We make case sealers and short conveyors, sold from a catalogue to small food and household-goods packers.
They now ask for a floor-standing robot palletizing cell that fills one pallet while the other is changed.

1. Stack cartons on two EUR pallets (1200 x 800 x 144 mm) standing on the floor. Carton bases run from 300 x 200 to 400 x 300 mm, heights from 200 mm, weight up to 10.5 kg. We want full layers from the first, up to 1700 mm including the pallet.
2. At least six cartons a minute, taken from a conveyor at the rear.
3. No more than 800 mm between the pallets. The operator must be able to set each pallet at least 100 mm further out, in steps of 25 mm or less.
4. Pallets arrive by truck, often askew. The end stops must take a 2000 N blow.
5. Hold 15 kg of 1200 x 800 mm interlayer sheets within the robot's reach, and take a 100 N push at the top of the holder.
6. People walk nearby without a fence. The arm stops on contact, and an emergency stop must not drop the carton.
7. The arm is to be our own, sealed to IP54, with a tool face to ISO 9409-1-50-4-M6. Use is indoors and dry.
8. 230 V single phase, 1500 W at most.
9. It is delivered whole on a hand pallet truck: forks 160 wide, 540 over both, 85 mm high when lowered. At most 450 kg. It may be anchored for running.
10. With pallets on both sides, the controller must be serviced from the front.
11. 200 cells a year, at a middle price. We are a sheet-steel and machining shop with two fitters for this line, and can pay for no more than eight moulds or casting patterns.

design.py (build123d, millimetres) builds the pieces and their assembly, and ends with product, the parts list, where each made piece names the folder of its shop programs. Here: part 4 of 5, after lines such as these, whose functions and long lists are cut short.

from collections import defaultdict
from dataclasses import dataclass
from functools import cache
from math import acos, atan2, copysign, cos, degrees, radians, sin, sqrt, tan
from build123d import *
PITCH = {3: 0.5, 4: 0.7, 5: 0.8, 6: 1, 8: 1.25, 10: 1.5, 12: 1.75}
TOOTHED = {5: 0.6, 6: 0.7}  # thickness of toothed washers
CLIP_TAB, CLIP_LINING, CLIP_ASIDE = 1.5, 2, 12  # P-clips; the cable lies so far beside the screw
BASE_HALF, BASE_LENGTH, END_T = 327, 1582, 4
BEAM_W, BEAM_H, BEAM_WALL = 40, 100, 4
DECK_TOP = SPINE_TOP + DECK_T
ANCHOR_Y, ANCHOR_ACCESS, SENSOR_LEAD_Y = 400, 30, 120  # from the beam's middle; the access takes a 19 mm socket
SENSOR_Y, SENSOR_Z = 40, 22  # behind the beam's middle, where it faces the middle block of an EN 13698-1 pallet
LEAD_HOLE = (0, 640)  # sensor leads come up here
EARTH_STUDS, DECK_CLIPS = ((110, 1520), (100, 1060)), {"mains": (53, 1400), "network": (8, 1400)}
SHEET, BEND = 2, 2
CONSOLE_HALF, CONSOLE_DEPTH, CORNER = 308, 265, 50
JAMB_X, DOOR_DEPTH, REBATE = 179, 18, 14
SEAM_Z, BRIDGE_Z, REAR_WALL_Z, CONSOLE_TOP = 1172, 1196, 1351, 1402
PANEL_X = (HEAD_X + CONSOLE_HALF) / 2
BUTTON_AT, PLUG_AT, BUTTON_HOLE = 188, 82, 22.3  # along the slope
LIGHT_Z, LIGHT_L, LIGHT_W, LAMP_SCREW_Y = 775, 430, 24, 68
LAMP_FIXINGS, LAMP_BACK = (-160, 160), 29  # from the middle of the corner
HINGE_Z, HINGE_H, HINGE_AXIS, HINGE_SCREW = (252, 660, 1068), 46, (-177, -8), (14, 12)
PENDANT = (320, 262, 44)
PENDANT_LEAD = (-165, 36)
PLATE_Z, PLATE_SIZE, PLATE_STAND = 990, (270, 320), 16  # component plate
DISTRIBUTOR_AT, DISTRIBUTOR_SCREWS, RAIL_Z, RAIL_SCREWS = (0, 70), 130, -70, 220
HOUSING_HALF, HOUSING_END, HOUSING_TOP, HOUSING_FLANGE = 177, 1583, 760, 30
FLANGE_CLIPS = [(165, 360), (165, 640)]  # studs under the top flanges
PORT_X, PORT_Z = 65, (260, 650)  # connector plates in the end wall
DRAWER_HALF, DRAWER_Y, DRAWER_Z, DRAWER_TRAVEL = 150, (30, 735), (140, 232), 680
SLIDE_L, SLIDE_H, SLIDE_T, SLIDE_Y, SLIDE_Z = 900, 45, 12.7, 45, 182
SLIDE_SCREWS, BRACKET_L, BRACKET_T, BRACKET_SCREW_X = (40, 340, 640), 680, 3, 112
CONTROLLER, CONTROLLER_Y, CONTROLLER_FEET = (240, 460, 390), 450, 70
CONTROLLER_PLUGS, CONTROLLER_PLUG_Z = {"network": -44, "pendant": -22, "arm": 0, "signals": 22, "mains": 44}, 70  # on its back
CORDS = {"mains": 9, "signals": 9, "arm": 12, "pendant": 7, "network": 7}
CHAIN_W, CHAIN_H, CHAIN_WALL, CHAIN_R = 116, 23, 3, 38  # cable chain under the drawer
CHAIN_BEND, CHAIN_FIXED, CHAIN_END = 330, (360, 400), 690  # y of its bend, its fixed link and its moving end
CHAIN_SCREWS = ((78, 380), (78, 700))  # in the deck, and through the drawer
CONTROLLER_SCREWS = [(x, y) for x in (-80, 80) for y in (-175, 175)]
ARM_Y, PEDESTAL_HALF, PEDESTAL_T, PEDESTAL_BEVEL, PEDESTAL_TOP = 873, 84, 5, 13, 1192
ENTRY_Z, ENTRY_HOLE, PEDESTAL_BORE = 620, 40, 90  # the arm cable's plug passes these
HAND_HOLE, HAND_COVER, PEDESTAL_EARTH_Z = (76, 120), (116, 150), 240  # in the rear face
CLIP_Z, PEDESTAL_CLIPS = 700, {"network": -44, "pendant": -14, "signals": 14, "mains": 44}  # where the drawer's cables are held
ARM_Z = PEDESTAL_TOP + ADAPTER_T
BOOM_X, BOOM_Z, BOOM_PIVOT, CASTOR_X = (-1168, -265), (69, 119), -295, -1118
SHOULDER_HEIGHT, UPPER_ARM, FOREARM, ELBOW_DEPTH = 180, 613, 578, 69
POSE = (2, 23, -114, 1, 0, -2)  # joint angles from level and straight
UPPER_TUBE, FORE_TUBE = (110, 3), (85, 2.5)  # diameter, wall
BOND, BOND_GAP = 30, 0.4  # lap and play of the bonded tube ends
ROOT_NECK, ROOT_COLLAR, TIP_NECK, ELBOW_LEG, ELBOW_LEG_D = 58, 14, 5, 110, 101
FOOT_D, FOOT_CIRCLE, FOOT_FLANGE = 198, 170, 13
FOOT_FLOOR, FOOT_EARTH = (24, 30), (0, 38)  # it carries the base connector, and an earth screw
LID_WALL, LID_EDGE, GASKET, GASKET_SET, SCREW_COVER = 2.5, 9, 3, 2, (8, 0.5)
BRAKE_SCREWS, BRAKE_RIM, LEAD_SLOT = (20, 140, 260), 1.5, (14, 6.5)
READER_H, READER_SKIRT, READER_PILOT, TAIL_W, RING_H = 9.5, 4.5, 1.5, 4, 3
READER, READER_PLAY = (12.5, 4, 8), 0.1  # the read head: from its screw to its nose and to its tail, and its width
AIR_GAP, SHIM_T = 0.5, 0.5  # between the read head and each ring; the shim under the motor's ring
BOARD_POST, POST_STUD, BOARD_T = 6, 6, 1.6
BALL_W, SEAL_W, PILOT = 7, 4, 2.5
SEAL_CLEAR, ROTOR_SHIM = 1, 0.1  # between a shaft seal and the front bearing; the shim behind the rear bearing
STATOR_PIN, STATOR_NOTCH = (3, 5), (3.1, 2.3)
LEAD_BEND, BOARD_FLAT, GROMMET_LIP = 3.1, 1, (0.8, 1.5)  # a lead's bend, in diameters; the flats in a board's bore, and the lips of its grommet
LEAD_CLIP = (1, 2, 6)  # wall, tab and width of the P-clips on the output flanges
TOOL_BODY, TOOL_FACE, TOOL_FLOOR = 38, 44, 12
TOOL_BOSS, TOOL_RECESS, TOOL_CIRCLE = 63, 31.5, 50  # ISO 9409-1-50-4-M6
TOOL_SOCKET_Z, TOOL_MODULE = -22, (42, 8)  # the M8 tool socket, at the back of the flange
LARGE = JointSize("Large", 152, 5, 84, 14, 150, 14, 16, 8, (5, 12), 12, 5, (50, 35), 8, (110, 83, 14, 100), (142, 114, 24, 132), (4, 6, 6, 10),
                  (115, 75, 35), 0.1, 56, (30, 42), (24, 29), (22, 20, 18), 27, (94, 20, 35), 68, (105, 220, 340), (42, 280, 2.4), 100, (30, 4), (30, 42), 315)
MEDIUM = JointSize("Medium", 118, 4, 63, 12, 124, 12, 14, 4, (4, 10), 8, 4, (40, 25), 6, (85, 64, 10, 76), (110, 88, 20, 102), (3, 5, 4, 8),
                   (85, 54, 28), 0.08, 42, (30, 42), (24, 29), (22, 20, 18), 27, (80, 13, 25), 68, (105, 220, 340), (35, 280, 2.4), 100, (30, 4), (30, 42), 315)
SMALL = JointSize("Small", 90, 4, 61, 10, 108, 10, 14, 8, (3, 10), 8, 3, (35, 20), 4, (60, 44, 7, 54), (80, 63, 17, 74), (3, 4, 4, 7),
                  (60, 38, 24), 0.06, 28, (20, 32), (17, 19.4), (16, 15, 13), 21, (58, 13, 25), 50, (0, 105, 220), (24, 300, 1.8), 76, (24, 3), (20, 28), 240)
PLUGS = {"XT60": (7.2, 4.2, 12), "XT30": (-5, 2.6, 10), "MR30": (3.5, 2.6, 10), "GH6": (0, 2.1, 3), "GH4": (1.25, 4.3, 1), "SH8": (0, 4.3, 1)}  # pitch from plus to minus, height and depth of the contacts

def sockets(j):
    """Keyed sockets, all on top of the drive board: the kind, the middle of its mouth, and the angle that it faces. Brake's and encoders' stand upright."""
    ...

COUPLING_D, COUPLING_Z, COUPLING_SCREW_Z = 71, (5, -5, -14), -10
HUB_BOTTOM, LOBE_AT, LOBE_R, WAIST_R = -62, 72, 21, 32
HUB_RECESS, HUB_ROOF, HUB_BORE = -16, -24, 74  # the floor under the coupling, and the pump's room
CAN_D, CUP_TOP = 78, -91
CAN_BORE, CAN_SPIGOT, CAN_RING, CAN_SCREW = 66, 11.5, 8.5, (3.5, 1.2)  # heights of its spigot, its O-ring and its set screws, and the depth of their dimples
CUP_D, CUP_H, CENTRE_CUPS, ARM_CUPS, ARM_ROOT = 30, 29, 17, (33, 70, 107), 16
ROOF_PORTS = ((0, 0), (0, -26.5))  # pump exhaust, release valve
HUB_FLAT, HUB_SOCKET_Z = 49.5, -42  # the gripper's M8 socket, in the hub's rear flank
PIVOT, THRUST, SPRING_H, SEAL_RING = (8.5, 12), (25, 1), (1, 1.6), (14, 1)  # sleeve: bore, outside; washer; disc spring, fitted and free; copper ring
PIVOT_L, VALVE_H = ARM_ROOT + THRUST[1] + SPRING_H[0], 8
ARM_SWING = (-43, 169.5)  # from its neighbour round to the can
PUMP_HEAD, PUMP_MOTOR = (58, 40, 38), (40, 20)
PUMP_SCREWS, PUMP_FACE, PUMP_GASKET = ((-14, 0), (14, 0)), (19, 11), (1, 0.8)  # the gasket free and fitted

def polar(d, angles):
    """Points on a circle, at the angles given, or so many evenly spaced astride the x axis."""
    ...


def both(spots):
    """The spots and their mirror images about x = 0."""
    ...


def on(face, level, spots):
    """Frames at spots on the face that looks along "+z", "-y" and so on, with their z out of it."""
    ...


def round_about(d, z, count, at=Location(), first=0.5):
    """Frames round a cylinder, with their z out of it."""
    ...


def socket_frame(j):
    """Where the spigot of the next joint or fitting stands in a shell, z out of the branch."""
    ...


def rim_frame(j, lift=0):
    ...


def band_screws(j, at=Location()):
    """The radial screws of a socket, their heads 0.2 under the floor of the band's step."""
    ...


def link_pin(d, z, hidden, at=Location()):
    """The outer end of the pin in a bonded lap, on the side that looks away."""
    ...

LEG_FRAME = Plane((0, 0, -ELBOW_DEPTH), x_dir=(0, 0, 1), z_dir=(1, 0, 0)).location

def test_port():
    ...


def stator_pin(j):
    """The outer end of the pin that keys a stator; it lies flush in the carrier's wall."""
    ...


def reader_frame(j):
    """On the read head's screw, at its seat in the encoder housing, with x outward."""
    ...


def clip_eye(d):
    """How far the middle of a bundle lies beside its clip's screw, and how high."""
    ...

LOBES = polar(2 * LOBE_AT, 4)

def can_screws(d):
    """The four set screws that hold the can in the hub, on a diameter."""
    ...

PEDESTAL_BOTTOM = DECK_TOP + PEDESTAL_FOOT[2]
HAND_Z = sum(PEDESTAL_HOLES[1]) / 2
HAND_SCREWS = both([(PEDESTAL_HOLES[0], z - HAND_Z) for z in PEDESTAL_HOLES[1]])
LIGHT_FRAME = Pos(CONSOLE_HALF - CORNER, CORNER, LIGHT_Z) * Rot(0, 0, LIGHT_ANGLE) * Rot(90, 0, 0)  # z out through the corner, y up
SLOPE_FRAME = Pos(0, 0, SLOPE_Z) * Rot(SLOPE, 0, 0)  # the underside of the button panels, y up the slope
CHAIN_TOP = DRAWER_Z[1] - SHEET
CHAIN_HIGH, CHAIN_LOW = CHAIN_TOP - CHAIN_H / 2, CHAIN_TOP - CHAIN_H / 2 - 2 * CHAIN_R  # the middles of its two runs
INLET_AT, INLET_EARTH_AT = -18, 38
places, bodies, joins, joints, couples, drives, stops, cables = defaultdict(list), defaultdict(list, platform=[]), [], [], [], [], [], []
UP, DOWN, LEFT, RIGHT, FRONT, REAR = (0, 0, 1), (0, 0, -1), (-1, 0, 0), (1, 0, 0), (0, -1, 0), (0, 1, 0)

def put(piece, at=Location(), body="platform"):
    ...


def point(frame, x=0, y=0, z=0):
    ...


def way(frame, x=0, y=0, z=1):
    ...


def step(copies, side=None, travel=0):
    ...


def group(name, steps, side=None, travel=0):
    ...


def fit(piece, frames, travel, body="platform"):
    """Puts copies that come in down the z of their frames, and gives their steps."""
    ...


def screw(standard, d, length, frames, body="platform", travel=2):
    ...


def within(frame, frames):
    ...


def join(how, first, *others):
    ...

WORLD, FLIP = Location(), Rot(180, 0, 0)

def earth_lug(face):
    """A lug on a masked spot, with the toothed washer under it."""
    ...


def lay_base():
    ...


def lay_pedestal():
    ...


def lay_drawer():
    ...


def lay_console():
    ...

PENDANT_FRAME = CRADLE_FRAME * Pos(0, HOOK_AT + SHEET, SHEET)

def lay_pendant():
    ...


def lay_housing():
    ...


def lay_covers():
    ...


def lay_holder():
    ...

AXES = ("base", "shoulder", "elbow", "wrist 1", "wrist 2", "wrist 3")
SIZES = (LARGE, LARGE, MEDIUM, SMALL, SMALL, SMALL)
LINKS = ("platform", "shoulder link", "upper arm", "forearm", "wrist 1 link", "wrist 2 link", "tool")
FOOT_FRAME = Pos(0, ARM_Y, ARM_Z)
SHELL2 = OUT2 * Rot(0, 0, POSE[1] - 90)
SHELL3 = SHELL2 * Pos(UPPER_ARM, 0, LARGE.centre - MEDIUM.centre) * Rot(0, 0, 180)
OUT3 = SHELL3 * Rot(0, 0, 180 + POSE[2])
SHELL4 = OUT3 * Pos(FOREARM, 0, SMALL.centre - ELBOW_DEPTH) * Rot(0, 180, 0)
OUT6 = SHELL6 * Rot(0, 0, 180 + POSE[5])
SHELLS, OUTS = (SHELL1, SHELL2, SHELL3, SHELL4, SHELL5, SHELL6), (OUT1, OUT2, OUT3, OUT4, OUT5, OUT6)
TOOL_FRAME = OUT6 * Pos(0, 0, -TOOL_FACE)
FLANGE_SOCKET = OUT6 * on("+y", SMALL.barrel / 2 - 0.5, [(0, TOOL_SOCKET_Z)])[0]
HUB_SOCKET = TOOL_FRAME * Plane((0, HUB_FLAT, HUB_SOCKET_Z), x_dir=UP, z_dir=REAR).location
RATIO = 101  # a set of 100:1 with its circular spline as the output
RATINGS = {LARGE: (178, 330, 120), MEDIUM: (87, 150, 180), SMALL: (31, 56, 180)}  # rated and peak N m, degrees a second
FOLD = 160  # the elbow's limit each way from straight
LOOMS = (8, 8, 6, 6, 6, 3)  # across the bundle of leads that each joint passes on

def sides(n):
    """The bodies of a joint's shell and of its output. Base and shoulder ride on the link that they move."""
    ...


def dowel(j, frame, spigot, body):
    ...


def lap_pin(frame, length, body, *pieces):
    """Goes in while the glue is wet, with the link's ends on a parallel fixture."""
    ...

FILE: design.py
def lay_joint(n):
    """Builds a joint module aside, as a group, but for its lid."""
    j, at, out, name = SIZES[n], SHELLS[n], OUTS[n], AXES[n]
    (case, output), rotor, lid_side, front_side = sides(n), f"{name} rotor", way(at), way(at, z=-1)
    bore = "Small" if j is SMALL else "Large"  # medium and large joints share what sits on the shaft

    def part(piece, z=0, body=case, size=j.name):
        return put(f"{size} {piece}", (out if body == output else at) * Pos(0, 0, z), body)

    def ring(z, spots, frame=at, face="+z"):
        return within(frame, on(face, z, spots))

    def bearing(kind, z, body):
        return [part(f"{kind} bearing inner ring", z, body, bore), part(f"{kind} bearing outer ring", z, case, bore)]

    shaft, magnets, generator = part("rotor shaft", 0, rotor), part("motor rotor", j.z_stator + 3, rotor), part("wave generator", 0, rotor)
    front, rear = (bearing("rotor", z, rotor) for z in (j.z_carrier + PILOT - BALL_W, j.z_floor - ROTOR_SHIM))
    rotor_shim = part("rotor shim", j.z_floor + BALL_W - ROTOR_SHIM, case, bore)  # chosen by the span over both bearings, so that the rotor's end float is under 0.05
    carrier, stator, flange = part("motor carrier"), part("motor stator", j.z_stator), part("front flange")
    seal = part("shaft seal", j.z_seal, case, bore)
    brake_hub, disc_, brake = part("brake hub", j.z_brake, rotor), part("brake disc", j.z_brake, rotor), part("brake", j.z_brake)
    housing, tail = part("encoder housing", j.z_reader, case, bore), bearing("tail", j.z_reader + READER_H - TAIL_W, output)
    z_ring, head = j.z_reader + READER_SKIRT - AIR_GAP - RING_H, at * Pos(0, 0, j.z_reader) * reader_frame(j)
    motor_ring, output_ring = part("motor encoder ring", z_ring, rotor, bore), part("output encoder ring", j.z_reader + READER_H, output, bore)
    shim = part("encoder shim", z_ring - SHIM_T, rotor, bore)  # chosen by the depth from the brake's face to its hub, so that the air gap is right within 0.1
    tube_seal, key = part("tube seal", j.plate + 1, rotor, bore), put("Stator pin", at * stator_pin(j) * Pos(0, 0, -STATOR_PIN[1]), case)
    shell, roller = part("shell"), [part("crossed roller outer ring"), part("crossed roller inner ring", 0, output)]
    hub, tube, flexspline = part("output flange", 0, output), part("output tube", 0, output), part("flexspline")
    guard = put(f"{bore} cable bush", out * Pos(0, 0, -2) * FLIP, output)
    join("glue", shaft, magnets, brake_hub, motor_ring)  # retaining compound; the hub also sits on a flat
    join("press", shaft, front[0], rear[0], generator)  # the shaft's far end is backed up while the wave generator goes on
    join("press", carrier, stator, key)  # the carrier is heated to 120 C for the stator
    # shell, carrier and front flange are warmed to 70 C to take what they centre, and the screws are tightened when they have cooled
    join("press", carrier, flange, rear[1])
    join("press", flange, seal, front[1])
    join("press", shell, flange, flexspline, roller[0])
    join("press", generator, tube_seal)
    join("press", housing, tail[1])
    join("glue", hub, guard)
    join("press", tube, hub)
    join("glue", tube, output_ring)

    motor = [step(carrier), step(key, way(at * stator_pin(j)), 8), step(stator, front_side, 50), step(rotor_shim, front_side, 60)]
    motor += group(rotor, [step(shaft), step(magnets, front_side, 90), step(front, front_side, 60), step(rear, lid_side, 45)], front_side, 110)
    motor += group(f"{name} front flange", [step(flange), step(seal, lid_side, 15)], front_side, 60)
    spline_spots = polar(j.spline[3], range(0, 360, 360 // j.screws))
    spline = part("circular spline", 0, output)
    steps = [step(shell), *group(f"{name} motor", motor, front_side, j.z_reader + 10), step(flexspline, front_side, 60), step(roller, front_side, 55)]
    steps += screw("ISO4762", j.bolt, j.bolt_lengths[0], ring(j.z_roller, polar(j.roller[3], j.screws), at, "-z"), case)
    steps += [step(spline, front_side, 30), step(generator, front_side, 35), step(tube_seal, front_side, 20)]
    steps += group(f"{name} output", [step(hub), step(tube, lid_side, 15), step(guard, front_side, 8), *dowel(j, out, hub, output)], front_side, j.z_board + 5)
    steps += screw("ISO4762", j.bolt, j.bolt_lengths[1], ring(-2, spline_spots, out, "-z"), output)
    holder = out * Rot(0, 0, j.clip) * Pos(j.spline[3] / 2, 0, -2) * FLIP
    steps += fit(f"Lead clip {LOOMS[n]}", [holder], 20, output) + screw("ISO7380", 3, 6, [holder * Pos(0, 0, LEAD_CLIP[1])], output)
    posts = polar(j.post_circle, j.posts)
    steps += [step(brake_hub, lid_side, 70), step([brake, disc_], lid_side, 70), step(shim, lid_side, 50), step(motor_ring, lid_side, 50)]
    reader = [step(housing), step(tail, lid_side, 10), *fit("Encoder reader", [head], 10, case), *screw("ISO4762", 3, 6, [head * Pos(0, 0, READER_H - READER_SKIRT - 3)], case)]
    steps += group(f"{name} reader", reader, lid_side, 50)
    steps += screw("ISO4762", 3, j.brake[2], ring(j.z_reader + READER_H - 3, polar(j.post_circle, BRAKE_SCREWS)), case) + [step(output_ring, lid_side, 45)]
    steps += fit("Board post", ring(j.z_reader + READER_H, posts), 45, case) + [step(part("drive board", j.z_board, case, bore), lid_side, 40)]
    steps += fit("Board post", ring(j.z_board + BOARD_T, posts), 35, case) + [step(part("lead grommet", j.z_board), lid_side, 35)]

    limits = [-FOLD - POSE[n], FOLD - POSE[n]] if name == "elbow" else [-360 - POSE[n], 360 - POSE[n]]
    joints.append({"name": name, "type": "hinge", "on": LINKS[n], "moves": LINKS[n + 1], "at": point(at, z=j.z_roller + j.roller[2] / 2), "axis": lid_side, "range": limits})
    joints.append({"name": rotor, "type": "hinge", "on": case, "moves": rotor, "at": point(at, z=j.z_stator + j.stator[2] / 2), "axis": lid_side})
    couples.append({"follows": rotor, "drive": name, "ratio": -RATIO if n < 2 else RATIO, "between": [generator, flexspline if n < 2 else spline], "unit": True})
    drives.append({"joint": name, "by": [stator, magnets], **dict(zip(("rated", "peak", "speed"), RATINGS[j])), "brake": True})
    return {"group": name, "steps": steps}


def lay_lid(n):
    """A lid goes on once the arm's cables are plugged in under it."""
    j, at, case = SIZES[n], SHELLS[n], sides(n)[0]
    posts, side = polar(j.post_circle, j.posts), way(at)
    gasket, lid = put(f"{j.name} lid gasket", at * rim_frame(j), case), put(f"{j.name} lid", at, case)
    covers = [put("Screw cover", at * Pos(x, y, x * tan(radians(j.slant))) * Pos(0, 0, j.lid / cos(radians(j.slant))) * rim_frame(j, -SCREW_COVER[1]), case) for x, y in posts]
    join("glue", lid.replace("lid", "shell"), gasket)
    join("glue", lid, *covers)
    return [step(gasket, side, 40), step(lid, side, 40), *screw("ISO4762", 3, 6, within(at, on("+z", j.z_well + 2, posts)), case), step(covers, side, 5)]


def close_socket(j, frame, body):
    """The radial screws round a spigot, and the seal band that is stretched over them."""
    return screw("ISO10642", *j.band_screw, band_screws(j, frame), body) + [{"put": [put(f"{j.name} seal band", frame, body)], "in_place": "opened"}]


def lay_arm():
    """All screws of arm and gripper go in with medium thread lock, but those of the ABS lids, which it would crack."""
    floor = FOOT_FRAME * Pos(0, 0, FOOT_FLOOR[0])
    steps = group("foot", [step(put("Arm foot", FOOT_FRAME)), step(put("Base connector", floor), DOWN, 40), *earth_lug(FOOT_FRAME * Pos(*FOOT_EARTH, FOOT_FLOOR[1]))], UP, 20)
    steps += screw("ISO4762", 8, 25, within(FOOT_FRAME, on("+z", FOOT_FLANGE, polar(FOOT_CIRCLE, range(0, 360, 90)))))
    hand_hole = on("+y", ARM_Y + PEDESTAL_HALF, [(0, HAND_Z)])[0]
    steps += [{"put": [put("Base plug", floor)], "path": [[0, 0, -95], [0, 120, 0]]}, *fit("Hand hole cover", [hand_hole], 10)]
    steps += screw("ISO7380", 6, 8, [hand_hole * Pos(*spot, SHEET) for spot in HAND_SCREWS])
    for n in (0, 1):
        steps += [lay_joint(n), step("@" + AXES[n], way(OUTS[n]), 30), *close_socket(LARGE, OUTS[n], LINKS[n])]

    root, tip = SHELL2 * socket_frame(LARGE), SHELL3 * socket_frame(MEDIUM)
    tube, ends = put("Upper arm tube", root * Pos(0, 0, ROOT_NECK), "upper arm"), (put("Upper arm root", root, "upper arm"), put("Upper arm tip", tip, "upper arm"))
    join("glue", tube, *ends)
    link = [step(tube), step(ends[0], way(tip), 40), step(ends[1], way(root), 40)]
    for j, frame, neck, end in ((LARGE, root, ROOT_NECK, ends[0]), (MEDIUM, tip, TIP_NECK, ends[1])):
        link += lap_pin(link_pin(UPPER_TUBE[0], neck + BOND / 2, 180, frame), 8, "upper arm", tube, end) + dowel(j, frame, end, "upper arm")
    steps += group("upper arm", link, way(root), 30) + close_socket(LARGE, root, "upper arm")
    steps += [lay_joint(2), step("@elbow", way(root), 30), *close_socket(MEDIUM, tip, "upper arm")]

    leg, tip = OUT3 * LEG_FRAME, SHELL4 * socket_frame(SMALL)
    tube, ends = put("Forearm tube", leg * Pos(0, 0, ELBOW_LEG - BOND), "forearm"), (put("Elbow", OUT3, "forearm"), put("Forearm tip", tip, "forearm"))
    join("glue", tube, *ends)
    link = [step(tube), step(ends[0], way(tip), 50), step(ends[1], way(leg), 40), *lap_pin(link_pin(ELBOW_LEG_D, ELBOW_LEG - BOND / 2, 180, leg), 12, "forearm", tube, ends[0])]
    link += lap_pin(link_pin(FORE_TUBE[0], TIP_NECK + BOND / 2, 0, tip), 8, "forearm", tube, ends[1]) + dowel(SMALL, tip, ends[1], "forearm")
    steps += group("forearm", link, way(OUT3, z=-1), 30) + close_socket(MEDIUM, OUT3, "forearm")
    steps += [lay_joint(3), step("@wrist 1", way(leg), 30), *close_socket(SMALL, tip, "forearm")]
    for n in (4, 5):
        steps += [lay_joint(n), step("@" + AXES[n], way(OUTS[n - 1], z=-1), 30), *close_socket(SMALL, OUTS[n - 1], LINKS[n])]

    flange, module = put("Tool flange", OUT6, "tool"), put("Tool supply module", TOOL_FRAME * Pos(0, 0, TOOL_FLOOR), "tool")
    join("glue", flange, module)
    steps += group("tool flange", [step(flange), step(module, way(OUT6), 40), *fit("Tool socket", [FLANGE_SOCKET], 14, "tool")], way(OUT6, z=-1), 30) + close_socket(SMALL, OUT6, "tool")
    return steps + [some for n in range(len(AXES)) for some in lay_lid(n)] + screw("ISO10642", 3, 10, within(OUT6, test_port()), "tool")


def lay_gripper():
    at, body, down = TOOL_FRAME, "tool", way(TOOL_FRAME, z=-1)
    coupling, pin = put("Gripper coupling", at, body), put("Tool dowel", at * Pos(TOOL_CIRCLE / 2, 0, -4), body)
    join("press", coupling, pin)
    steps = group("coupling", [step(coupling), step(pin, way(at), 12)], down, 20) + screw("ISO4762", 6, 16, within(at, on("-z", COUPLING_Z[2] + 7, polar(TOOL_CIRCLE, 4))), body)
    hub, roof = put("Gripper hub", at, body), [at * Pos(*p, HUB_ROOF) for p in ROOF_PORTS]
    inner = [step(hub), step(put("Release valve", roof[1], body), down, 50), *fit("Tool socket", [HUB_SOCKET], 14, body)]
    inner += [step(put(piece, roof[0] * Pos(0, 0, -PUMP_GASKET[1]), body), down, 50) for piece in ("Pump gasket", "Vacuum pump")]
    inner += screw("ISO7380", 3, 16, within(at, on("+z", HUB_RECESS, PUMP_SCREWS)), body)
    inner += group("can", [step(put("Pump can", at, body)), step(put("Can O-ring", at * Pos(0, 0, HUB_BOTTOM + CAN_RING), body), way(at), 10)], down, 40)
    inner += screw("ISO4026", 3, 12, within(at, can_screws(HUB_BORE - 0.1 + 2 * (12 - CAN_SCREW[1] - 0.24))), body)
    cups = [(at * Pos(x, y, CUP_TOP), body) for x, y in both([(CENTRE_CUPS, CENTRE_CUPS), (CENTRE_CUPS, -CENTRE_CUPS)])]
    # each arm is swivelled by hand to suit the carton, and stays there by the friction of its disc spring
    for k, (x, y) in enumerate(LOBES):
        name, pivot = f"gripper arm {k + 1}", at * Pos(x, y, HUB_BOTTOM) * Rot(0, 0, 0 if x > 0 else 180)
        seats = [pivot * Pos(along, 0, CUP_TOP - HUB_BOTTOM) for along in ARM_CUPS]
        arm, inserts = put("Gripper arm", pivot, name), [put("Cup insert", seat * FLIP, name) for seat in seats]
        join("press", arm, *inserts)  # set hot, so that the plastic flows into their knurls
        rings = [put("Pivot O-ring", pivot * Pos(0, 0, z), name) for z in (-0.75, 1.2 - ARM_ROOT)]
        inner += group(name, [step(arm), step(inserts, down, 8), step(rings[0], way(at), 5), step(rings[1], down, 5)], down, 10)
        stack = [put(piece, pivot * Pos(0, 0, z), body) for piece, z in (("Pivot sleeve", 0), ("Thrust washer", -ARM_ROOT - THRUST[1]), ("Disc spring", -PIVOT_L), ("Copper ring", -PIVOT_L - SEAL_RING[1]))]
        inner += [step(copy, down, 25) for copy in stack] + fit("Hollow screw", [pivot * Pos(0, 0, -PIVOT_L - SEAL_RING[1]) * FLIP], 35, body)
        joints.append({"name": name, "type": "hinge", "on": body, "moves": name, "at": point(pivot, z=-ARM_ROOT / 2), "axis": way(at, z=x * y), "range": list(ARM_SWING), "holds_by": [stack[1], arm]})
        cups += [(seat, name) for seat in seats]
    valves, lips = ([put(piece, frame, holder) for frame, holder in cups] for piece in ("Flow valve", "Suction cup"))
    for valve, cup in zip(valves, lips):
        join("snap", cup, valve)
    steps += group("gripper", inner + [step(valves, down, 10), step(lips, down, 10)], down, 20)
    steps += screw("ISO10642", 3, 10, round_about(COUPLING_D - 0.4, COUPLING_SCREW_Z, 4, at, first=0), body)
    return steps + fit("Tool plug", [FLANGE_SOCKET, HUB_SOCKET], 12, body)


order = lay_base() + lay_pedestal() + lay_drawer() + lay_console() + lay_housing() + lay_arm() + lay_gripper() + lay_covers() + lay_pendant() + lay_holder()


# ================================================================ cables
STRANDS, BUS = ("red plastic", "black plastic", "grey plastic"), 2  # 48 V, return, bus
CORES = {"XT60": 3.6, "XT30": 2.5, "GH6": 3}  # 4 mm2 and 1.5 mm2 in thin-wall PTFE; six cores in one sheath
# The arm's leads are fine-stranded and lie loose. At each joint the board's grommet and the output flange's clip hold them, so no plug takes twist or pull.
# Between the two they run down the hollow shaft and round a slack coil, which is longest at base and wrist 3, since these turn furthest.
SLACK = ((20, 32), (4, 8.5), (12, 21), (4, 8.5), (4, 8.5), (28, 20.5))  # each coil's eighths of a turn, and the depth at which it starts
COIL_R, COIL_TOP = 27.5, 8.5  # a coil's least radius, and the depth at which it passes the screw heads
DROPS = (8.5, 4.8, 5.8)  # how far each lead runs down from a board before it turns into the branch, in diameters


def run(body, frame, *corners):
    return [(body, (frame * Pos(*corner)).position) for corner in corners]


def cable(d, finish, *runs):
    """Lays a cable along straight runs, and rounds its corners to a little over three diameters."""
    corners = [corner for some in runs for corner in some]
    ways = [(b - a).normalized() for (_, a), (_, b) in zip(corners, corners[1:])]
    through = [(*corners[0], ways[0])]
    for (body, here), before, after in zip(corners[1:], ways, ways[1:]):
        back = LEAD_BEND * d * tan(radians(before.get_angle(after) / 2))
        through += [(body, here - before * back, before), (body, here + after * back, after)] if back > 0.5 else [(body, here, (before + after).normalized())]
    through.append((*corners[-1], ways[-1]))
    cables.append({"d": d, "finish": finish, "through": [[body, [round(v, 2) for v in at], [round(v, 4) for v in heading]] for body, at, heading in through]})


def contact(j, name, pin=0):
    """A socket on the drive board: where a core ends on its contact, so many pitches off the middle, and the way out of its mouth."""
    kind, (x, y), angle = sockets(j)[name]
    (pitch, height, depth), out = PLUGS[kind], Vector(cos(radians(angle)), sin(radians(angle)))
    return Vector(x - out.Y * pin * pitch, y + out.X * pin * pitch, j.z_board + BOARD_T + height) - out * depth, out


def strand_socket(j, strand, side):
    """The socket's name and the pin's place. The wrists' 48 V leaves the elbow by an outlet with a fuse of its own."""
    power = "wrist power" if j is MEDIUM and side == "tube" else f"{side} power"
    return (f"{side} bus", 0) if strand == BUS else (power, strand - 0.5)


def core(j, strand, side):
    return CORES[sockets(j)[strand_socket(j, strand, side)[0]][0]]


def to_radius(start, out, radius):
    along = start.dot(out)
    return start + out * (sqrt(along**2 + radius**2 - start.X**2 - start.Y**2) - along)


def over_bore(j, strand):
    """A lead's contact on the board, and the corner at which it turns down the hollow shaft."""
    pin, out = contact(j, *strand_socket(j, strand, "tube"))
    past = -2 if strand != BUS else -3.5 if j is MEDIUM else 3.5
    return pin, pin + out * (past - pin.dot(out))


def at_angle(r, angle, z):
    return Vector(*polar(2 * r, [angle])[0], z)


def coil(n):
    """The corners of a bundle's middle line, from the hollow shaft round the slack coil and through the clip."""
    j, (eighths, deep), (aside, high) = SIZES[n], SLACK[n], clip_eye(LOOMS[n])
    eye, first = (j.spline[3] / 2 - aside) / cos(radians(22.5)), j.clip - 22.5 - 45 * eighths
    wide = max(eye, COIL_R)
    turns = [at_angle(eye + (wide - eye) * min(1, (eighths - k) / 4), first + 45 * k, (deep - COIL_TOP) * k / (eighths - 1) - deep) for k in range(eighths)]
    return [Vector(0, 0, j.z_roller), Vector(0, 0, -deep), at_angle(0.8 * wide, first - 37, -deep), *turns, *[at_angle(eye, j.clip + turn, -2 - high) for turn in (-22.5, 22.5)]]


def tube_run(n, strand, *beyond):
    """From the board down the hollow shaft, and then side by side with the other leads round the coil and along the corners beyond it."""
    j, (case, output), middle = SIZES[n], sides(n), [*coil(n), *beyond]
    pin, corner = over_bore(j, strand)
    bus, other = (over_bore(j, k)[1] for k in (BUS, 1 - strand % 2))
    turn = 0 if strand == BUS else copysign(120, bus.cross(corner - other).Z)
    start = (OUTS[n].inverse() * SHELLS[n] * Pos(at_angle((LOOMS[n] - core(j, strand, "tube")) / 2, degrees(atan2(bus.Y, bus.X)) + turn, j.z_roller))).position
    line, ways = [start], [(b - a).normalized() for a, b in zip(middle, middle[1:])]
    for here, before, after in zip(middle[1:], ways, ways[1:] + ways[-1:]):
        mitre = before + after
        line.append(line[-1] + before * (here - line[-1]).dot(mitre) / before.dot(mitre))
    return run(case, SHELLS[n], pin, corner, (corner.X, corner.Y, j.z_reader - 5)) + run(output, OUTS[n], *line)


def board_drop(n, strand, level):
    """From the board's branch socket through a notch in its rim, and down between motor and shell."""
    j = SIZES[n]
    pin, out = contact(j, *strand_socket(j, strand, "branch"))
    corner = to_radius(pin, out, (j.carrier + j.room) / 4 + 1.3 * (strand == BUS))
    return run(sides(n)[0], SHELLS[n], pin, corner, (corner.X, corner.Y, level))


def wire_joint(n):
    """A joint's own leads: they rise through the notches of carrier, brake, encoder housing and board."""
    j, case = SIZES[n], sides(n)[0]
    (radius, angle, d), rim, top = j.leads, j.board / 2 - 1, j.z_board + BOARD_T
    risers = {"brake": 314, "encoders": 287} if j is SMALL else {"brake": 293, "encoders": 288}

    def at(r, turn, z, aside=0):
        return (Rot(0, 0, turn) * Pos(r, aside, z)).position

    def from_stator(aside, out=0, up=3):
        return [at(radius + out, angle, z, aside) for z in (j.z_floor - 3, j.z_brake + up)]

    def into_upright(name, pin, d, *lower):
        """Up the notch, over the board, and down into a socket that stands upright."""
        kind, (x, y), turn = sockets(j)[name]
        pitch, height, depth = PLUGS[kind]
        end, over = Vector(x, y, top + height - depth) + at(pin * pitch, turn, 0), top + height + LEAD_BEND * d + 1
        return run(case, SHELLS[n], *lower, *[at(rim, risers[name], z, pin * pitch) for z in (j.z_board - 4, over)], (end.X, end.Y, over), end)

    for k, finish in zip((-1, 0, 1), ("orange plastic", "yellow plastic", "brown plastic")):  # the three phases
        pin, out = contact(j, "motor", k)
        corner = to_radius(pin, out, rim)
        cable(d, finish, run(case, SHELLS[n], *from_stator(k * (d + 0.2) - 1), corner - Vector(0, 0, 5 * d), corner, pin))
    for k in (-0.5, 0.5):
        cable(0.8, "white plastic", into_upright("brake", k - 1, 0.8, *from_stator(5, k, j.brake[1] - 9)))  # the winding's thermistor
        start = risers["brake"] + 10 + 3 * k
        cable(1.1, "blue plastic", into_upright("brake", k + 1, 1.1, at(j.brake[0] / 2 - 1, start, j.z_reader - 4), at(rim + 1, start, j.z_reader - 4)))
    tail, level = j.post_circle / 2 + READER[1], j.z_reader + (READER_SKIRT + READER_H) / 2
    lead = into_upright("encoders", 0, 2, at(tail - 1, j.reader, level), at(tail + 8, j.reader, level))
    around = at(min(rim + 3.5, j.room / 2 - 1.5), (j.reader + risers["encoders"]) / 2, level)
    cable(2, "grey plastic", lead[:2], run(case, SHELLS[n], around, at(rim, risers["encoders"], level)), lead[3:])


def wire_arm():
    connector, module = FOOT_FLOOR[0] + 15 - SHOULDER_HEIGHT + LARGE.centre, TOOL_FLOOR + TOOL_MODULE[1] - TOOL_FACE
    for k, finish in enumerate(STRANDS):
        cable(core(LARGE, k, "tube"), finish, tube_run(0, k, at_angle(22, 345, -12), at_angle(5, 290, connector + 14), at_angle(5, 290, connector)))
        for tube, branch in ((1, 0), (3, 4), (4, 5)):  # output flanges that stand in a branch
            j = SIZES[branch]
            cable(core(j, k, "tube"), finish, tube_run(tube, k), board_drop(branch, k, j.z_board + 5 - DROPS[k] * core(j, k, "branch"))[::-1])
        middle = Pos(point(SHELL2, UPPER_ARM / 2, 0, LARGE.centre + 4 * (k - 1)))
        shoulder, elbow = (board_drop(n, k, (SHELLS[n].inverse() * middle).position.Z) for n in (1, 2))
        cable(core(LARGE, k, "branch"), finish, shoulder, elbow[::-1])
        down = tube_run(2, k, at_angle(16, 355, -11), at_angle(16, 355, -ELBOW_DEPTH), Vector(ELBOW_LEG, 0, -ELBOW_DEPTH))
        cable(core(MEDIUM, k, "tube"), finish, down, board_drop(3, k, SMALL.centre + (-8, 8, 2)[k])[::-1])
    cable(CORES["GH6"], STRANDS[BUS], tube_run(5, BUS, at_angle(15, 10, -12), at_angle(15, 10, module - 1)))
    for n in range(len(AXES)):
        wire_joint(n)
    (x, y), lug, back = FOOT_EARTH, FOOT_FLOOR[1] + TOOTHED[5] + 2.5, FOOT_FLOOR[0] + 15
    cable(3, "green plastic", run("platform", FOOT_FRAME, (8, 0, back), (8, 0, back + 16), (44, 0, back + 16), (44, y, lug), (x + 17, y, lug)))
    cable(3, "black plastic", run("tool", OUT6, (0, TOOL_MODULE[0] / 2 - 1, module - 2), (0, SMALL.barrel / 2 - 9.5, TOOL_SOCKET_Z)))
    (_, near, upper), (_, far, lower) = [(TOOL_FRAME.inverse() * socket * Pos(0, 0, 14)).position for socket in (FLANGE_SOCKET, HUB_SOCKET)]
    cable(4, "black plastic", run("tool", TOOL_FRAME, (14, near, upper), (40, near, upper), (40, far, -8), (0, far, -8), (0, far, lower + 14)))
    socket, pump, valve, below = HUB_FLAT - 9, PUMP_HEAD[1] / 2 - 1, ROOF_PORTS[1], HUB_ROOF - PUMP_HEAD[2] - 8
    cable(1, "yellow plastic", run("tool", TOOL_FRAME, (1.8, socket, HUB_SOCKET_Z), (1.8, pump, HUB_SOCKET_Z)))
    for aside, finish in ((Pos(0.65, 0), "red plastic"), (Pos(-0.65, 0), "black plastic")):
        cable(1.2, finish, run("tool", TOOL_FRAME * aside, (0, socket, HUB_SOCKET_Z - 1.5), (0, 26.5, HUB_SOCKET_Z - 1.5), (0, 26.5, -52), (0, pump, -52)))
        cable(1, finish, run("tool", TOOL_FRAME * aside, (-1, socket, HUB_SOCKET_Z + 1.5), (-1, 30, HUB_SOCKET_Z + 1.5), (-12, 26, HUB_SOCKET_Z), (-12, 26, below), (-26, 10, below), (-24, -16, below),
                             (*valve, below), (*valve, HUB_ROOF - 27)))


def wire_platform():
    def fixed(*corners):
        return run("platform", WORLD, *corners)

    def chained(cord, riser=None):
        """From the controller's back down into the chain, whose two ends have strain relief combs, round its bend, and back to the pedestal."""
        x, z, clear = CONTROLLER_PLUGS[cord], DRAWER_Z[1] + CONTROLLER_FEET + CONTROLLER_PLUG_Z, PEDESTAL_BOTTOM + 20
        back, riser = CONTROLLER_Y + CONTROLLER[1] / 2 + 11, riser or ARM_Y - PEDESTAL_HALF - 9
        return (run("drawer", WORLD, (x, back, z), (x, back + 39, z), (x, back + 39, CHAIN_HIGH))
                + fixed((x, CHAIN_BEND - CHAIN_R, CHAIN_HIGH), (x, CHAIN_BEND - CHAIN_R, CHAIN_LOW), (x, CHAIN_FIXED[1] + 30, CHAIN_LOW), (x, 540, clear), (x, riser, clear), (x, riser, 440)))

    def held(cord, top):
        """Up through the cord's clip on the pedestal; also gives the corner above it."""
        x = PEDESTAL_CLIPS[cord]
        x, y = x + CLIP_ASIDE * x / abs(x), ARM_Y - PEDESTAL_HALF - CLIP_LINING - CORDS[cord] / 2
        return fixed((x, y, CLIP_Z - 60), (x, y, top)), x, y

    def to_the_rear(cord, side):
        """Down the housing's side and along the deck, through the clip there."""
        clipped, _, y = held(cord, HOUSING_TOP - 20)
        x, z, wall = DECK_CLIPS[cord][0] + CLIP_ASIDE, DECK_TOP + CLIP_LINING + CORDS[cord] / 2, side * (HOUSING_HALF - 10)
        return clipped + fixed((wall, y, HOUSING_TOP - 20), (wall, y, DECK_TOP + 9), (wall, 1020, DECK_TOP + 9), (x, 1200, z), (x, 1470, z))

    def to_the_console(cord, side, end):
        """Forward through the clips under a top flange."""
        z, flange = HOUSING_TOP - SHEET - CLIP_LINING - CORDS[cord] / 2, side * (FLANGE_CLIPS[0][0] - CLIP_ASIDE)
        clipped, x, _ = held(cord, z)
        return clipped + fixed((x, 730, z), (flange, 680, z), (flange, end, z))

    inlet, face = HOUSING_END + SHEET, CONSOLE_DEPTH - 2 * SHEET - PLATE_STAND
    mains_z, earth_z, rail_z = PORT_Z[0] + INLET_AT, PORT_Z[0] + INLET_EARTH_AT, PLATE_Z + RAIL_Z
    cable(CORDS["mains"], "black rubber", chained("mains"), to_the_rear("mains", 1), fixed((PORT_X, 1470, mains_z), (PORT_X, inlet - 27, mains_z)))
    (x, y), lug = EARTH_STUDS[0], TOOTHED[5] + 2.5
    cable(3, "green plastic", fixed((PORT_X, inlet - 27, mains_z - 14), (PORT_X, 1530, mains_z - 14), (x, 1470, mains_z - 40), (x, 1470, DECK_TOP + lug), (x, y - 17, DECK_TOP + lug)))
    (x, y), rear = EARTH_STUDS[1], ARM_Y + PEDESTAL_HALF + lug
    cable(3, "green plastic", fixed((x, y - 17, DECK_TOP + lug), (x, y - 45, DECK_TOP + lug), (x, y - 45, PEDESTAL_EARTH_Z), (60, rear, PEDESTAL_EARTH_Z), (17, rear, PEDESTAL_EARTH_Z)))
    cable(3, "green plastic", fixed((PORT_X, inlet - 27, mains_z + 9), (PORT_X, inlet - 46, mains_z + 9), (PORT_X, inlet - 46, earth_z - 27.5), (PORT_X, inlet - 5.1, earth_z - 27.5),
                                    (PORT_X, inlet - 5.1, earth_z - 17)))
    cable(CORDS["network"], "green plastic", chained("network"), to_the_rear("network", -1),
          fixed((DECK_CLIPS["network"][0] + CLIP_ASIDE, 1470, 400), (PORT_X, 1470, 560), (PORT_X, 1470, PORT_Z[1]), (PORT_X, inlet - 23, PORT_Z[1])))
    cable(CORDS["arm"], "black rubber", chained("arm", 747), fixed((0, 747, ENTRY_Z), (0, ARM_Y, ENTRY_Z), (0, ARM_Y, ARM_Z + FOOT_FLOOR[0] - 67)))
    side = PENDANT_FRAME * Pos(-PENDANT[0] / 2 + 1, 30, PENDANT[2] / 2)
    spare = fixed((-240, 130, 740), (-240, 130, 220), (-240, 75, 220), (-240, 75, 900), (*PENDANT_LEAD, 1050))  # hangs in the column, and comes out with the pendant
    cable(CORDS["pendant"], "black rubber", chained("pendant"), to_the_console("pendant", -1, 130), spare, fixed((*PENDANT_LEAD, BRIDGE_Z + 22)),
          run("platform", side, (-26, -34, 0), (-26, 0, 0), (0, 0, 0)))
    cable(CORDS["signals"], "grey plastic", chained("signals"), to_the_console("signals", 1, face - 20), fixed((-40, face - 20, rail_z - 110), (-40, face - 20, rail_z - 27)))
    level = PLATE_Z + DISTRIBUTOR_AT[1]
    cable(7, "grey plastic", fixed((50, face - 20, rail_z + 27), (50, face - 20, rail_z + 70), (100, face - 25, level - 50), (100, face - 25, level), (57, face - 25, level)))
    for side in (1, -1):
        button_port, lamp_port, sensor_port = [[(x, face - out, level + z) for out in (17.5, 60 + 12 * k)] for k, (x, z) in enumerate(((-12 + 12 * side, 14), (-12 + 36 * side, 14), (-12 + 36 * side, -14)))]
        panel = SLOPE_FRAME * Pos(side * PANEL_X, BUTTON_AT, SHEET)
        cable(5, "black plastic", fixed(*button_port, (button_port[1][0], button_port[1][1], 1140), (side * PANEL_X, button_port[1][1], 1140), (side * PANEL_X, 195, 1240)),
              run("platform", panel, (0, 0, -70), (0, 0, -33)))
        lamp = (LIGHT_FRAME * Pos(0, LIGHT_L / 2 + 4, LAMP_BACK + 7)).position
        cable(4, "black plastic", fixed(*lamp_port, (side * 220, lamp_port[1][1], level + 14), (side * lamp.X, lamp.Y, level + 14), (side * lamp.X, lamp.Y, lamp.Z)))
        beam, middle, (x, y) = side * (BASE_HALF - BEAM_W / 2), BASE_LENGTH / 2, LEAD_HOLE
        x, above, lying, behind, wall = x + side * 4, BEAM_H + 11, DECK_TOP + 5, SLIDE_Y + BRACKET_L + 16, side * (HOUSING_HALF - 8)
        cable(3.5, "black plastic", fixed((side * (BASE_HALF - 21), middle + SENSOR_Y, SENSOR_Z), (side * (BASE_HALF - 33.5), middle + SENSOR_Y, SENSOR_Z), (beam, middle - SENSOR_LEAD_Y, SENSOR_Z + 20),
                                          (beam, middle - SENSOR_LEAD_Y, above), (x, y, above), (x, y, lying + 12), (x, y + 50, lying), (x, behind, lying), (wall, behind, lying),
                                          (wall, 190, lying), (wall, 190, 760), (sensor_port[1][0], sensor_port[1][1], 900), *sensor_port[::-1]))


wire_arm()
wire_platform()

# ================================================================ bill of materials
# The A356 castings are heat treated to T6 before machining
S235, DC01, STAINLESS, AL6061, AL7075, A356 = "mild steel S235", "steel DC01", "stainless steel 304", "aluminium 6061-T6", "aluminium 7075-T6", "aluminium A356"
BLACK, GREY, PALE, WHITE = "#222224 paint", "#d6d6d6 paint", "#e2e4e2 paint", "#f0f0f2 paint"


def made(folder, material, finish, **more):
    return {"folder": folder, "material": material, "finish": finish, **more}


def bought(name, **more):
    return {"bought": name, **more}


def thread(male, d, pitch, start, end):
    return {"male": male, "d": d, "pitch": pitch, "from": list(start), "to": list(end)}


def tapped(frames, d, depth):
    return [thread(False, d, PITCH[d], point(frame), point(frame, z=-depth)) for frame in frames]


def roller_threads(j):
    return tapped(on("-z", j.z_roller, polar(j.spline[3], range(0, 360, 360 // j.screws))), j.bolt, j.roller[2] - 4)


def post_threads(length):
    return [thread(True, 3, PITCH[3], (0, 0, 0), (0, 0, -POST_STUD)), *tapped([Pos(0, 0, length)], 3, length - 1)]


PIECES = {
    "Centre channel": made("centre_channel", S235, BLACK),
    "Side beam": made("side_beam", S235, BLACK, threads=[thread(False, 18, 1, (BEAM_W / 2, y, z), (BEAM_W / 2 - BEAM_WALL, y, z)) for y, z in both([(SENSOR_Y, SENSOR_Z)])]),
    "Cross bar": made("cross_bar", S235, BLACK),
    "Pedestal seat": made("pedestal_seat", S235, BLACK),
    "Spine": made("spine", S235, BLACK),
    "End plate": made("end_plate", S235, BLACK),
    "Boom clevis": made("boom_clevis", S235, BLACK),
    "Pallet sensor": bought("photoelectric sensor M18 x 1, 24 V PNP", finish="black plastic", material="PBT", grams=25, threads=[thread(True, 18, 1, (0, 0, 0), (0, 0, -22))]),
    "Channel plug": bought("blanking plug 50", finish="#3a3a3c rubber", material="rubber"),
    "Pallet guide right": made("pallet_guide_right", S235, BLACK),
    "Pallet guide left": made("pallet_guide_left", S235, BLACK),
    "Stop gusset": made("stop_gusset", S235, BLACK),
    "Stop brace": made("stop_brace", S235, BLACK),
    "Pallet pad": made("pallet_pad", "acetal (POM)", "#2a2a2c plastic"),
    "Deck": made("deck", S235, BLACK),
    "Deck spacer": bought("spacer sleeve 6.4 x 10 x 5", finish="zinc steel", material="steel", grams=1.8),
    "Deck strip right": made("deck_strip_right", S235, BLACK),
    "Deck strip left": made("deck_strip_left", S235, BLACK),
    "Index pin": bought("clevis pin ISO 2341 A 6 x 16", finish="zinc steel", material="steel", grams=4.7),
    "Anchor plug": bought("flush push-in plug 30", finish="black rubber", material="rubber EPDM", grams=2),
    "Deck grommet": bought("cable grommet 32", finish="black rubber", material="rubber"),
    "Pedestal foot": made("pedestal_foot", S235, BLACK),
    "Pedestal half": made("pedestal_half", S235, BLACK),
    "Pedestal rear half": made("pedestal_rear_half", S235, BLACK),
    "Pedestal top": made("pedestal_top", S235, BLACK),
    "Gusset": made("gusset", S235, BLACK),
    "Cover tab": made("cover_tab", S235, BLACK),
    "Hand hole cover": made("hand_hole_cover", DC01, BLACK),
    "Adapter plate": made("adapter_plate", S235, BLACK),
    "Base plug": bought("M23 cable plug, 2 x 30 A, earth and 6 signal", finish="chrome", material="brass", grams=110, threads=[thread(False, 23, 1, (0, 0, -8), (0, 0, -20))]),
    "Base connector": bought("M23 panel socket with M25 x 1.5 thread, 2 x 30 A, earth and 6 signal", finish="chrome", material="brass", grams=70,
                             threads=[thread(True, 25, 1.5, (0, 0, 0), (0, 0, 9)), thread(True, 23, 1, (0, 0, -20), (0, 0, -6))]),
    "Earth lug": bought("ring lug M5 for 2.5 mm2", finish="brass", material="copper", grams=2),
    "Foot dowel": bought("ISO2338 8x20"),
    "Toothed washer M5": bought("toothed lock washer DIN 6798 M5", finish="zinc steel", material="steel", grams=0.3),
    "Toothed washer M6": bought("toothed lock washer DIN 6798 M6", finish="zinc steel", material="steel", grams=0.4),
    "Clinch nut M4": bought("CLINCH M4"),
    "Clinch stud M5x12": bought("STUD M5x12"),
    "Nut M5": bought("ISO4032 M5"),
    "Entry grommet": bought("slit cable grommet 40 for a 12 mm cable", finish="black rubber", material="rubber"),
    "Cable clip 7": bought("rubber-lined cable clamp DIN 3016, 7 x 12", finish="zinc steel", material="steel", grams=5),
    "Cable clip 9": bought("rubber-lined cable clamp DIN 3016, 9 x 12", finish="zinc steel", material="steel", grams=5),
    "Cover plug": bought("blind grommet 25", finish="black rubber", material="rubber"),
    "Beam grommet": bought("cable grommet 16", finish="black rubber", material="rubber"),
    "Slide bracket": made("slide_bracket", DC01, BLACK),
    "Slide outer member": bought("telescopic ball slide 900, 680 of travel, 60 kg, with hold-in and hold-out detents", finish="zinc steel", material="steel", grams=1050, threads=tapped(on("-x", 0, [(y, 0) for y in SLIDE_SCREWS]), 4, 3.5)),
    "Slide inner member": bought("telescopic ball slide 900, 680 of travel, 60 kg, with hold-in and hold-out detents", finish="zinc steel", material="steel", grams=800, threads=tapped(on("+x", SLIDE_T, [(y, 0) for y in SLIDE_SCREWS]), 4, 5.2)),
    "Drawer": made("drawer", DC01, GREY),
    "Chain fixed link": bought("cable chain 110 x 17, radius 38, 540 long, with strain relief combs", finish="black plastic", material="PA6", grams=60),
    "Cable chain": bought("cable chain 110 x 17, radius 38, 540 long, with strain relief combs", finish="black plastic", material="PA6", grams=450, threads=tapped(on("+z", CHAIN_TOP, both(CHAIN_SCREWS[1:])), 5, 8)),
    "Controller": bought("cobot controller 230 V 1500 W with 48 V 25 A and 24 V 3 A supplies, fuse, safety relays and brake shunt", finish=GREY, material="steel", grams=13000, threads=tapped(on("-z", 0, CONTROLLER_SCREWS), 5, 5)),
    "Controller vent": bought("cobot controller 230 V 1500 W with 48 V 25 A and 24 V 3 A supplies, fuse, safety relays and brake shunt", finish="black plastic", material="ABS", grams=120),
    "Controller handle": bought("cobot controller 230 V 1500 W with 48 V 25 A and 24 V 3 A supplies, fuse, safety relays and brake shunt", finish="black plastic", material="PA6", grams=70),
    "Column right": made("column_right", DC01, GREY),
    "Column left": made("column_left", DC01, GREY),
    "Column foot": made("column_foot", S235, GREY),
    "Lap strip": made("lap_strip", DC01, GREY),
    "Console rear wall": made("console_rear_wall", DC01, GREY),
    "Bridge": made("bridge", DC01, GREY),
    "Component plate": made("component_plate", "galvanised steel DX51D", "zinc steel"),
    "Distributor": bought("passive M12 junction box, 8 sockets and a terminal block for the main cable, 24 V", finish="dark grey plastic", material="PBT", grams=260),
    "Mounting rail": bought("EN 60715 rail 35 x 7.5 x 250", finish="zinc steel", material="steel", grams=80),
    "Terminal block": bought("rail terminal block, 12 ways, 24 V", finish="grey plastic", material="PA6", grams=150),
    "Lamp bracket": made("lamp_bracket", DC01, GREY),
    "Light strip": bought("multicolour LED strip lamp 24 V 5 W", finish="aluminium", material="aluminium", grams=140, threads=tapped(on("-z", 0, [(0, y) for y in LAMP_FIXINGS]), 4, 7)),
    "Diffuser tape": bought("clear acrylic foam tape 24 x 0.5", finish="clear", material="foam", grams=4),
    "Diffuser": made("diffuser", "acrylic", "#fff500 plastic"),
    "Column head right": made("column_head_right", DC01, GREY),
    "Column head left": made("column_head_left", DC01, GREY),
    "Panel seat": made("panel_seat", DC01, GREY),
    "Button panel right": made("button_panel_right", DC01, BLACK),
    "Button panel left": made("button_panel_left", DC01, BLACK),
    "Button body": bought("push button 22 mm, 24 V, M12 plug", finish="black plastic", material="PA6", grams=30, threads=[thread(True, 22, 1.5, (0, 0, 0), (0, 0, -20))]),
    "Button cap": bought("push button 22 mm, 24 V, M12 plug", finish="white plastic", material="PC", grams=5),
    "Blank bezel": bought("22 mm blanking plug with bezel", finish="chrome", material="brass", grams=6),
    "Blank plug": bought("22 mm blanking plug with bezel", finish="black plastic", material="PA6", grams=6, threads=[thread(True, 22, 1.5, (0, 0, 0), (0, 0, -12))]),
    "Panel nut": bought("panel nut M22 x 1.5", finish="black plastic", material="PA6", grams=2, threads=[thread(False, 22, 1.5, (0, 0, 0), (0, 0, 5))]),
    "Cradle strip": made("cradle_strip", DC01, GREY),
    "Cradle hook": made("cradle_hook", DC01, GREY),
    "Bridge grommet": bought("cable grommet 20", finish="black rubber", material="rubber"),
    "Teach pendant": bought("teach pendant 12 inch, 24 V, with two-channel emergency stop", finish="#ecedf0 plastic", material="PC-ABS", grams=1550),
    "Emergency stop collar": bought("teach pendant 12 inch, 24 V, with two-channel emergency stop", finish="yellow plastic", material="PA6", grams=5),
    "Emergency stop button": bought("teach pendant 12 inch, 24 V, with two-channel emergency stop", finish="#d8282a plastic", material="PA6", grams=20),
    "Door": made("door", DC01, GREY),
    "Hinge frame leaf": bought("surface hinge 42 x 46, 180 degrees", finish=GREY, material="zinc", grams=45, threads=tapped(on("+y", -HINGE_AXIS[1], [(-HINGE_SCREW[0], z) for z in (-HINGE_SCREW[1], HINGE_SCREW[1])]), 5, 7)),
    "Hinge door leaf": bought("surface hinge 42 x 46, 180 degrees", finish=GREY, material="zinc", grams=45, threads=tapped(on("+y", -HINGE_AXIS[1], [(HINGE_SCREW[0], z) for z in (-HINGE_SCREW[1], HINGE_SCREW[1])]), 5, 7)),
    "Door pull": bought("snap-in recessed pull 96 x 38 for 1.5 mm sheet", finish="black plastic", material="ABS", grams=14),
    "Lock body": bought("quarter-turn lock, double bit", finish="chrome", material="zinc", grams=35, threads=[thread(True, 22, 1.5, (0, 0, 0), (0, 0, -18))]),
    "Lock insert": bought("quarter-turn lock, double bit", finish="chrome", material="zinc", grams=18, threads=tapped(on("-z", -DOOR_DEPTH - SHEET - 2.8, [(0, 0)]), 5, 10)),
    "Lock nut": bought("lock nut M22 x 1.5", finish="zinc steel", material="steel", grams=10, threads=[thread(False, 22, 1.5, (0, 0, 0), (0, 0, 5))]),
    "Lock cam": bought("quarter-turn cam 50", finish="zinc steel", material="steel", grams=22),
    "Housing side right": made("housing_side_right", DC01, GREY),
    "Housing side left": made("housing_side_left", DC01, GREY),
    "Inlet plate": made("inlet_plate", DC01, GREY),
    "Network plate": made("network_plate", DC01, GREY),
    "Blank plate": made("blank_plate", DC01, GREY),
    "Mains inlet": bought("IEC C14 snap-in inlet with main switch and 10 A fuse, 230 V", finish="black plastic", material="PA6", grams=35),
    "Network port": bought("RJ45 panel coupler M22", finish="black plastic", material="PA6", grams=20, threads=[thread(True, 22, 1.5, (0, 0, 0), (0, 0, -18))]),
    "Front cover": made("front_cover", DC01, BLACK),
    "Rear cover": made("rear_cover", DC01, BLACK),
    "Cable hatch": made("cable_hatch", DC01, BLACK),
    "Side panel right": made("side_panel_right", DC01, GREY),
    "Side panel left": made("side_panel_left", DC01, GREY),
    "Panel stud": bought("self-clinching keyhole stud, flush, for a 9 mm hole, neck 5 x 2.5", finish=GREY, material="steel", grams=2.2),
    "Panel grip": bought("snap-in recessed pull 96 x 38 for 2 mm sheet", finish="black plastic", material="ABS", grams=14),
    "Boom": made("boom", S235, BLACK),
    "Boom spacer": bought("spacer sleeve 10.5 x 18 x 43.5", finish="zinc steel", material="steel", grams=58),
    "Post spacer": bought("spacer sleeve 10.5 x 18 x 53.5", finish="zinc steel", material="steel", grams=71),
    "Castor fork": bought("castor 50 with M10 stem", finish="zinc steel", material="steel", grams=190, threads=[thread(True, 10, 1.5, (0, 0, BOOM_Z[1] + 14), (0, 0, BOOM_Z[1] - 10))]),
    "Castor wheel": bought("castor 50 with M10 stem", finish="black plastic", material="PA6", grams=40),
    "Holder post": made("holder_post", S235, GREY),
    "Post cheek": made("post_cheek", S235, BLACK),
    "Holder tray": made("holder_tray", S235, PALE),
    "Holder back": made("holder_back", S235, PALE),
    "Tilt bracket": made("tilt_bracket", S235, PALE),
    "Holder rib": made("holder_rib", S235, PALE),
    "Lock nut M10": bought("ISO7040 M10"),
    "Arm foot": made("arm_foot", AL6061, WHITE),
    "Large shell": made("large_shell", A356, WHITE),
    "Large lid": made("large_lid", "ABS", "#f0f0f2 plastic"),
    "Large lid gasket": made("large_lid_gasket", "foam", "#e4e4e6 rubber"),  # closed-cell EPDM
    "Large seal band": bought("flat seal band with lip, size 32, NBR", finish="#ececee rubber", material="rubber NBR"),
    "Large output flange": made("large_output_flange", AL7075, "aluminium"),
    "Large output tube": made("large_output_tube", STAINLESS, "steel"),
    "Large front flange": made("large_front_flange", AL6061, "aluminium"),
    "Large motor carrier": made("large_motor_carrier", AL6061, "aluminium"),
    "Large rotor shaft": made("large_rotor_shaft", "alloy steel 42CrMo4", "steel"),
    "Large motor stator": bought("frameless brushless motor 115 x 25, 48 V, 3.9 N m rated, 12 N m peak, with thermistor", finish="copper", material="steel", grams=950),
    "Large motor rotor": bought("frameless brushless motor 115 x 25, 48 V, 3.9 N m rated, 12 N m peak, with thermistor", finish="blackened steel", material="steel", grams=330),
    "Large wave generator": bought("strain wave gear set size 32, 101:1, hollow silk hat", finish="steel", material="steel", grams=370),
    "Large flexspline": bought("strain wave gear set size 32, 101:1, hollow silk hat", finish="steel", material="steel", grams=330),
    "Large circular spline": bought("strain wave gear set size 32, 101:1, hollow silk hat", finish="blackened steel", material="steel", grams=390),
    "Large crossed roller outer ring": bought("crossed roller bearing 142 x 24, sealed", finish="steel", material="steel", grams=980),
    "Large crossed roller inner ring": bought("crossed roller bearing 142 x 24, sealed", finish="steel", material="steel", grams=640, threads=roller_threads(LARGE)),
    "Large brake": bought("spring-applied brake 4 N m, 48 V, with floating disc", finish="blackened steel", material="steel", grams=560),
    "Large brake disc": bought("spring-applied brake 4 N m, 48 V, with floating disc", finish="steel", material="steel", grams=25),
    "Large brake hub": bought("spring-applied brake 4 N m, 48 V, with floating disc", finish="steel", material="steel", grams=45),
    "Large encoder housing": made("large_encoder_housing", AL6061, "aluminium"),
    "Large encoder shim": bought("shim ring DIN 988 30 x 42, chosen from 0.1 to 1 thick", finish="steel", material="steel", grams=2.7),
    "Large tube seal": bought("shaft seal 22 x 30 x 4, NBR", finish="black rubber", material="rubber NBR"),
    "Large lead grommet": bought("slit strain relief grommet 22 for three leads", finish="black rubber", material="rubber NBR"),
    "Large rotor bearing inner ring": bought("ball bearing 6806 2RS C3, 30 x 42 x 7", finish="steel", material="steel", grams=9),
    "Large rotor bearing outer ring": bought("ball bearing 6806 2RS C3, 30 x 42 x 7", finish="steel", material="steel", grams=17),
    "Large rotor shim": bought("bearing shim ring 36 x 42, chosen from 0.1 to 0.6 thick in steps of 0.05", finish="steel", material="steel", grams=0.3),
    "Large shaft seal": bought("shaft seal 30 x 38 x 4, NBR", finish="black rubber", material="rubber NBR"),
    "Large cable bush": bought("cable bush 18", finish="black plastic", material="PA6", grams=0.2),
    "Large tail bearing inner ring": bought("ball bearing 6704 2RS, 20 x 27 x 4", finish="steel", material="steel", grams=2),
    "Large tail bearing outer ring": bought("ball bearing 6704 2RS, 20 x 27 x 4", finish="steel", material="steel", grams=4),
    "Large motor encoder ring": bought("magnetic encoder ring, 17 bit absolute, bore 29", finish="blackened steel", material="steel", grams=40),
    "Large output encoder ring": bought("magnetic encoder ring, 20 bit absolute, bore 20", finish="blackened steel", material="steel", grams=22),
    "Large drive board": made("large_drive_board", "FR4", "green plastic"),
    "Medium shell": made("medium_shell", A356, WHITE),
    "Medium lid": made("medium_lid", "ABS", "#f0f0f2 plastic"),
    "Medium lid gasket": made("medium_lid_gasket", "foam", "#e4e4e6 rubber"),  # closed-cell EPDM
    "Medium seal band": bought("flat seal band with lip, size 25, NBR", finish="#ececee rubber", material="rubber NBR"),
    "Medium output flange": made("medium_output_flange", AL7075, "aluminium"),
    "Medium output tube": made("medium_output_tube", STAINLESS, "steel"),
    "Medium front flange": made("medium_front_flange", AL6061, "aluminium"),
    "Medium motor carrier": made("medium_motor_carrier", AL6061, "aluminium"),
    "Medium rotor shaft": made("medium_rotor_shaft", "alloy steel 42CrMo4", "steel"),
    "Medium motor stator": bought("frameless brushless motor 85 x 20, 48 V, 1.6 N m rated, 5 N m peak, with thermistor", finish="copper", material="steel", grams=440),
    "Medium motor rotor": bought("frameless brushless motor 85 x 20, 48 V, 1.6 N m rated, 5 N m peak, with thermistor", finish="blackened steel", material="steel", grams=140),
    "Medium wave generator": bought("strain wave gear set size 25, 101:1, hollow silk hat", finish="steel", material="steel", grams=170),
    "Medium flexspline": bought("strain wave gear set size 25, 101:1, hollow silk hat", finish="steel", material="steel", grams=150),
    "Medium circular spline": bought("strain wave gear set size 25, 101:1, hollow silk hat", finish="blackened steel", material="steel", grams=170),
    "Medium crossed roller outer ring": bought("crossed roller bearing 110 x 20, sealed", finish="steel", material="steel", grams=470),
    "Medium crossed roller inner ring": bought("crossed roller bearing 110 x 20, sealed", finish="steel", material="steel", grams=300, threads=roller_threads(MEDIUM)),
    "Medium brake": bought("spring-applied brake 2 N m, 48 V, with floating disc", finish="blackened steel", material="steel", grams=270),
    "Medium brake disc": bought("spring-applied brake 2 N m, 48 V, with floating disc", finish="steel", material="steel", grams=25),
    "Medium brake hub": bought("spring-applied brake 2 N m, 48 V, with floating disc", finish="steel", material="steel", grams=30),
    "Medium lead grommet": bought("slit strain relief grommet 22 for three thin leads", finish="black rubber", material="rubber NBR"),
    "Small shell": made("small_shell", A356, WHITE),
    "Small lid": made("small_lid", "ABS", "#f0f0f2 plastic"),
    "Small lid gasket": made("small_lid_gasket", "foam", "#e4e4e6 rubber"),  # closed-cell EPDM
    "Small seal band": bought("flat seal band with lip, size 17, NBR", finish="#ececee rubber", material="rubber NBR"),
    "Small output flange": made("small_output_flange", AL7075, "aluminium"),
    "Small output tube": made("small_output_tube", STAINLESS, "steel"),
    "Small front flange": made("small_front_flange", AL6061, "aluminium"),
    "Small motor carrier": made("small_motor_carrier", AL6061, "aluminium"),
    "Small rotor shaft": made("small_rotor_shaft", "alloy steel 42CrMo4", "steel"),
    "Small motor stator": bought("frameless brushless motor 60 x 16, 48 V, 0.55 N m rated, 1.7 N m peak, with thermistor", finish="copper", material="steel", grams=190),
    "Small motor rotor": bought("frameless brushless motor 60 x 16, 48 V, 0.55 N m rated, 1.7 N m peak, with thermistor", finish="blackened steel", material="steel", grams=60),
    "Small wave generator": bought("strain wave gear set size 17, 101:1, hollow silk hat", finish="steel", material="steel", grams=60),
    "Small flexspline": bought("strain wave gear set size 17, 101:1, hollow silk hat", finish="steel", material="steel", grams=60),
    "Small circular spline": bought("strain wave gear set size 17, 101:1, hollow silk hat", finish="blackened steel", material="steel", grams=62),
    "Small crossed roller outer ring": bought("crossed roller bearing 80 x 17, sealed", finish="steel", material="steel", grams=220),
    "Small crossed roller inner ring": bought("crossed roller bearing 80 x 17, sealed", finish="steel", material="steel", grams=150, threads=roller_threads(SMALL)),
    "Small brake": bought("spring-applied brake 0.7 N m, 48 V, with floating disc", finish="blackened steel", material="steel", grams=130),
    "Small brake disc": bought("spring-applied brake 0.7 N m, 48 V, with floating disc", finish="steel", material="steel", grams=10),
    "Small brake hub": bought("spring-applied brake 0.7 N m, 48 V, with floating disc", finish="steel", material="steel", grams=20),
    "Small encoder housing": made("small_encoder_housing", AL6061, "aluminium"),
    "Small encoder shim": bought("shim ring DIN 988 20 x 28, chosen from 0.1 to 1 thick", finish="steel", material="steel", grams=1.2),
    "Small tube seal": bought("shaft seal 16 x 24 x 3, NBR", finish="black rubber", material="rubber NBR"),
    "Small lead grommet": bought("slit strain relief grommet 16 for three leads", finish="black rubber", material="rubber NBR"),
    "Small rotor bearing inner ring": bought("ball bearing 6804 2RS C3, 20 x 32 x 7", finish="steel", material="steel", grams=6),
    "Small rotor bearing outer ring": bought("ball bearing 6804 2RS C3, 20 x 32 x 7", finish="steel", material="steel", grams=12),
    "Small rotor shim": bought("bearing shim ring 26 x 32, chosen from 0.1 to 0.6 thick in steps of 0.05", finish="steel", material="steel", grams=0.2),
    "Small shaft seal": bought("shaft seal 20 x 28 x 4, NBR", finish="black rubber", material="rubber NBR"),
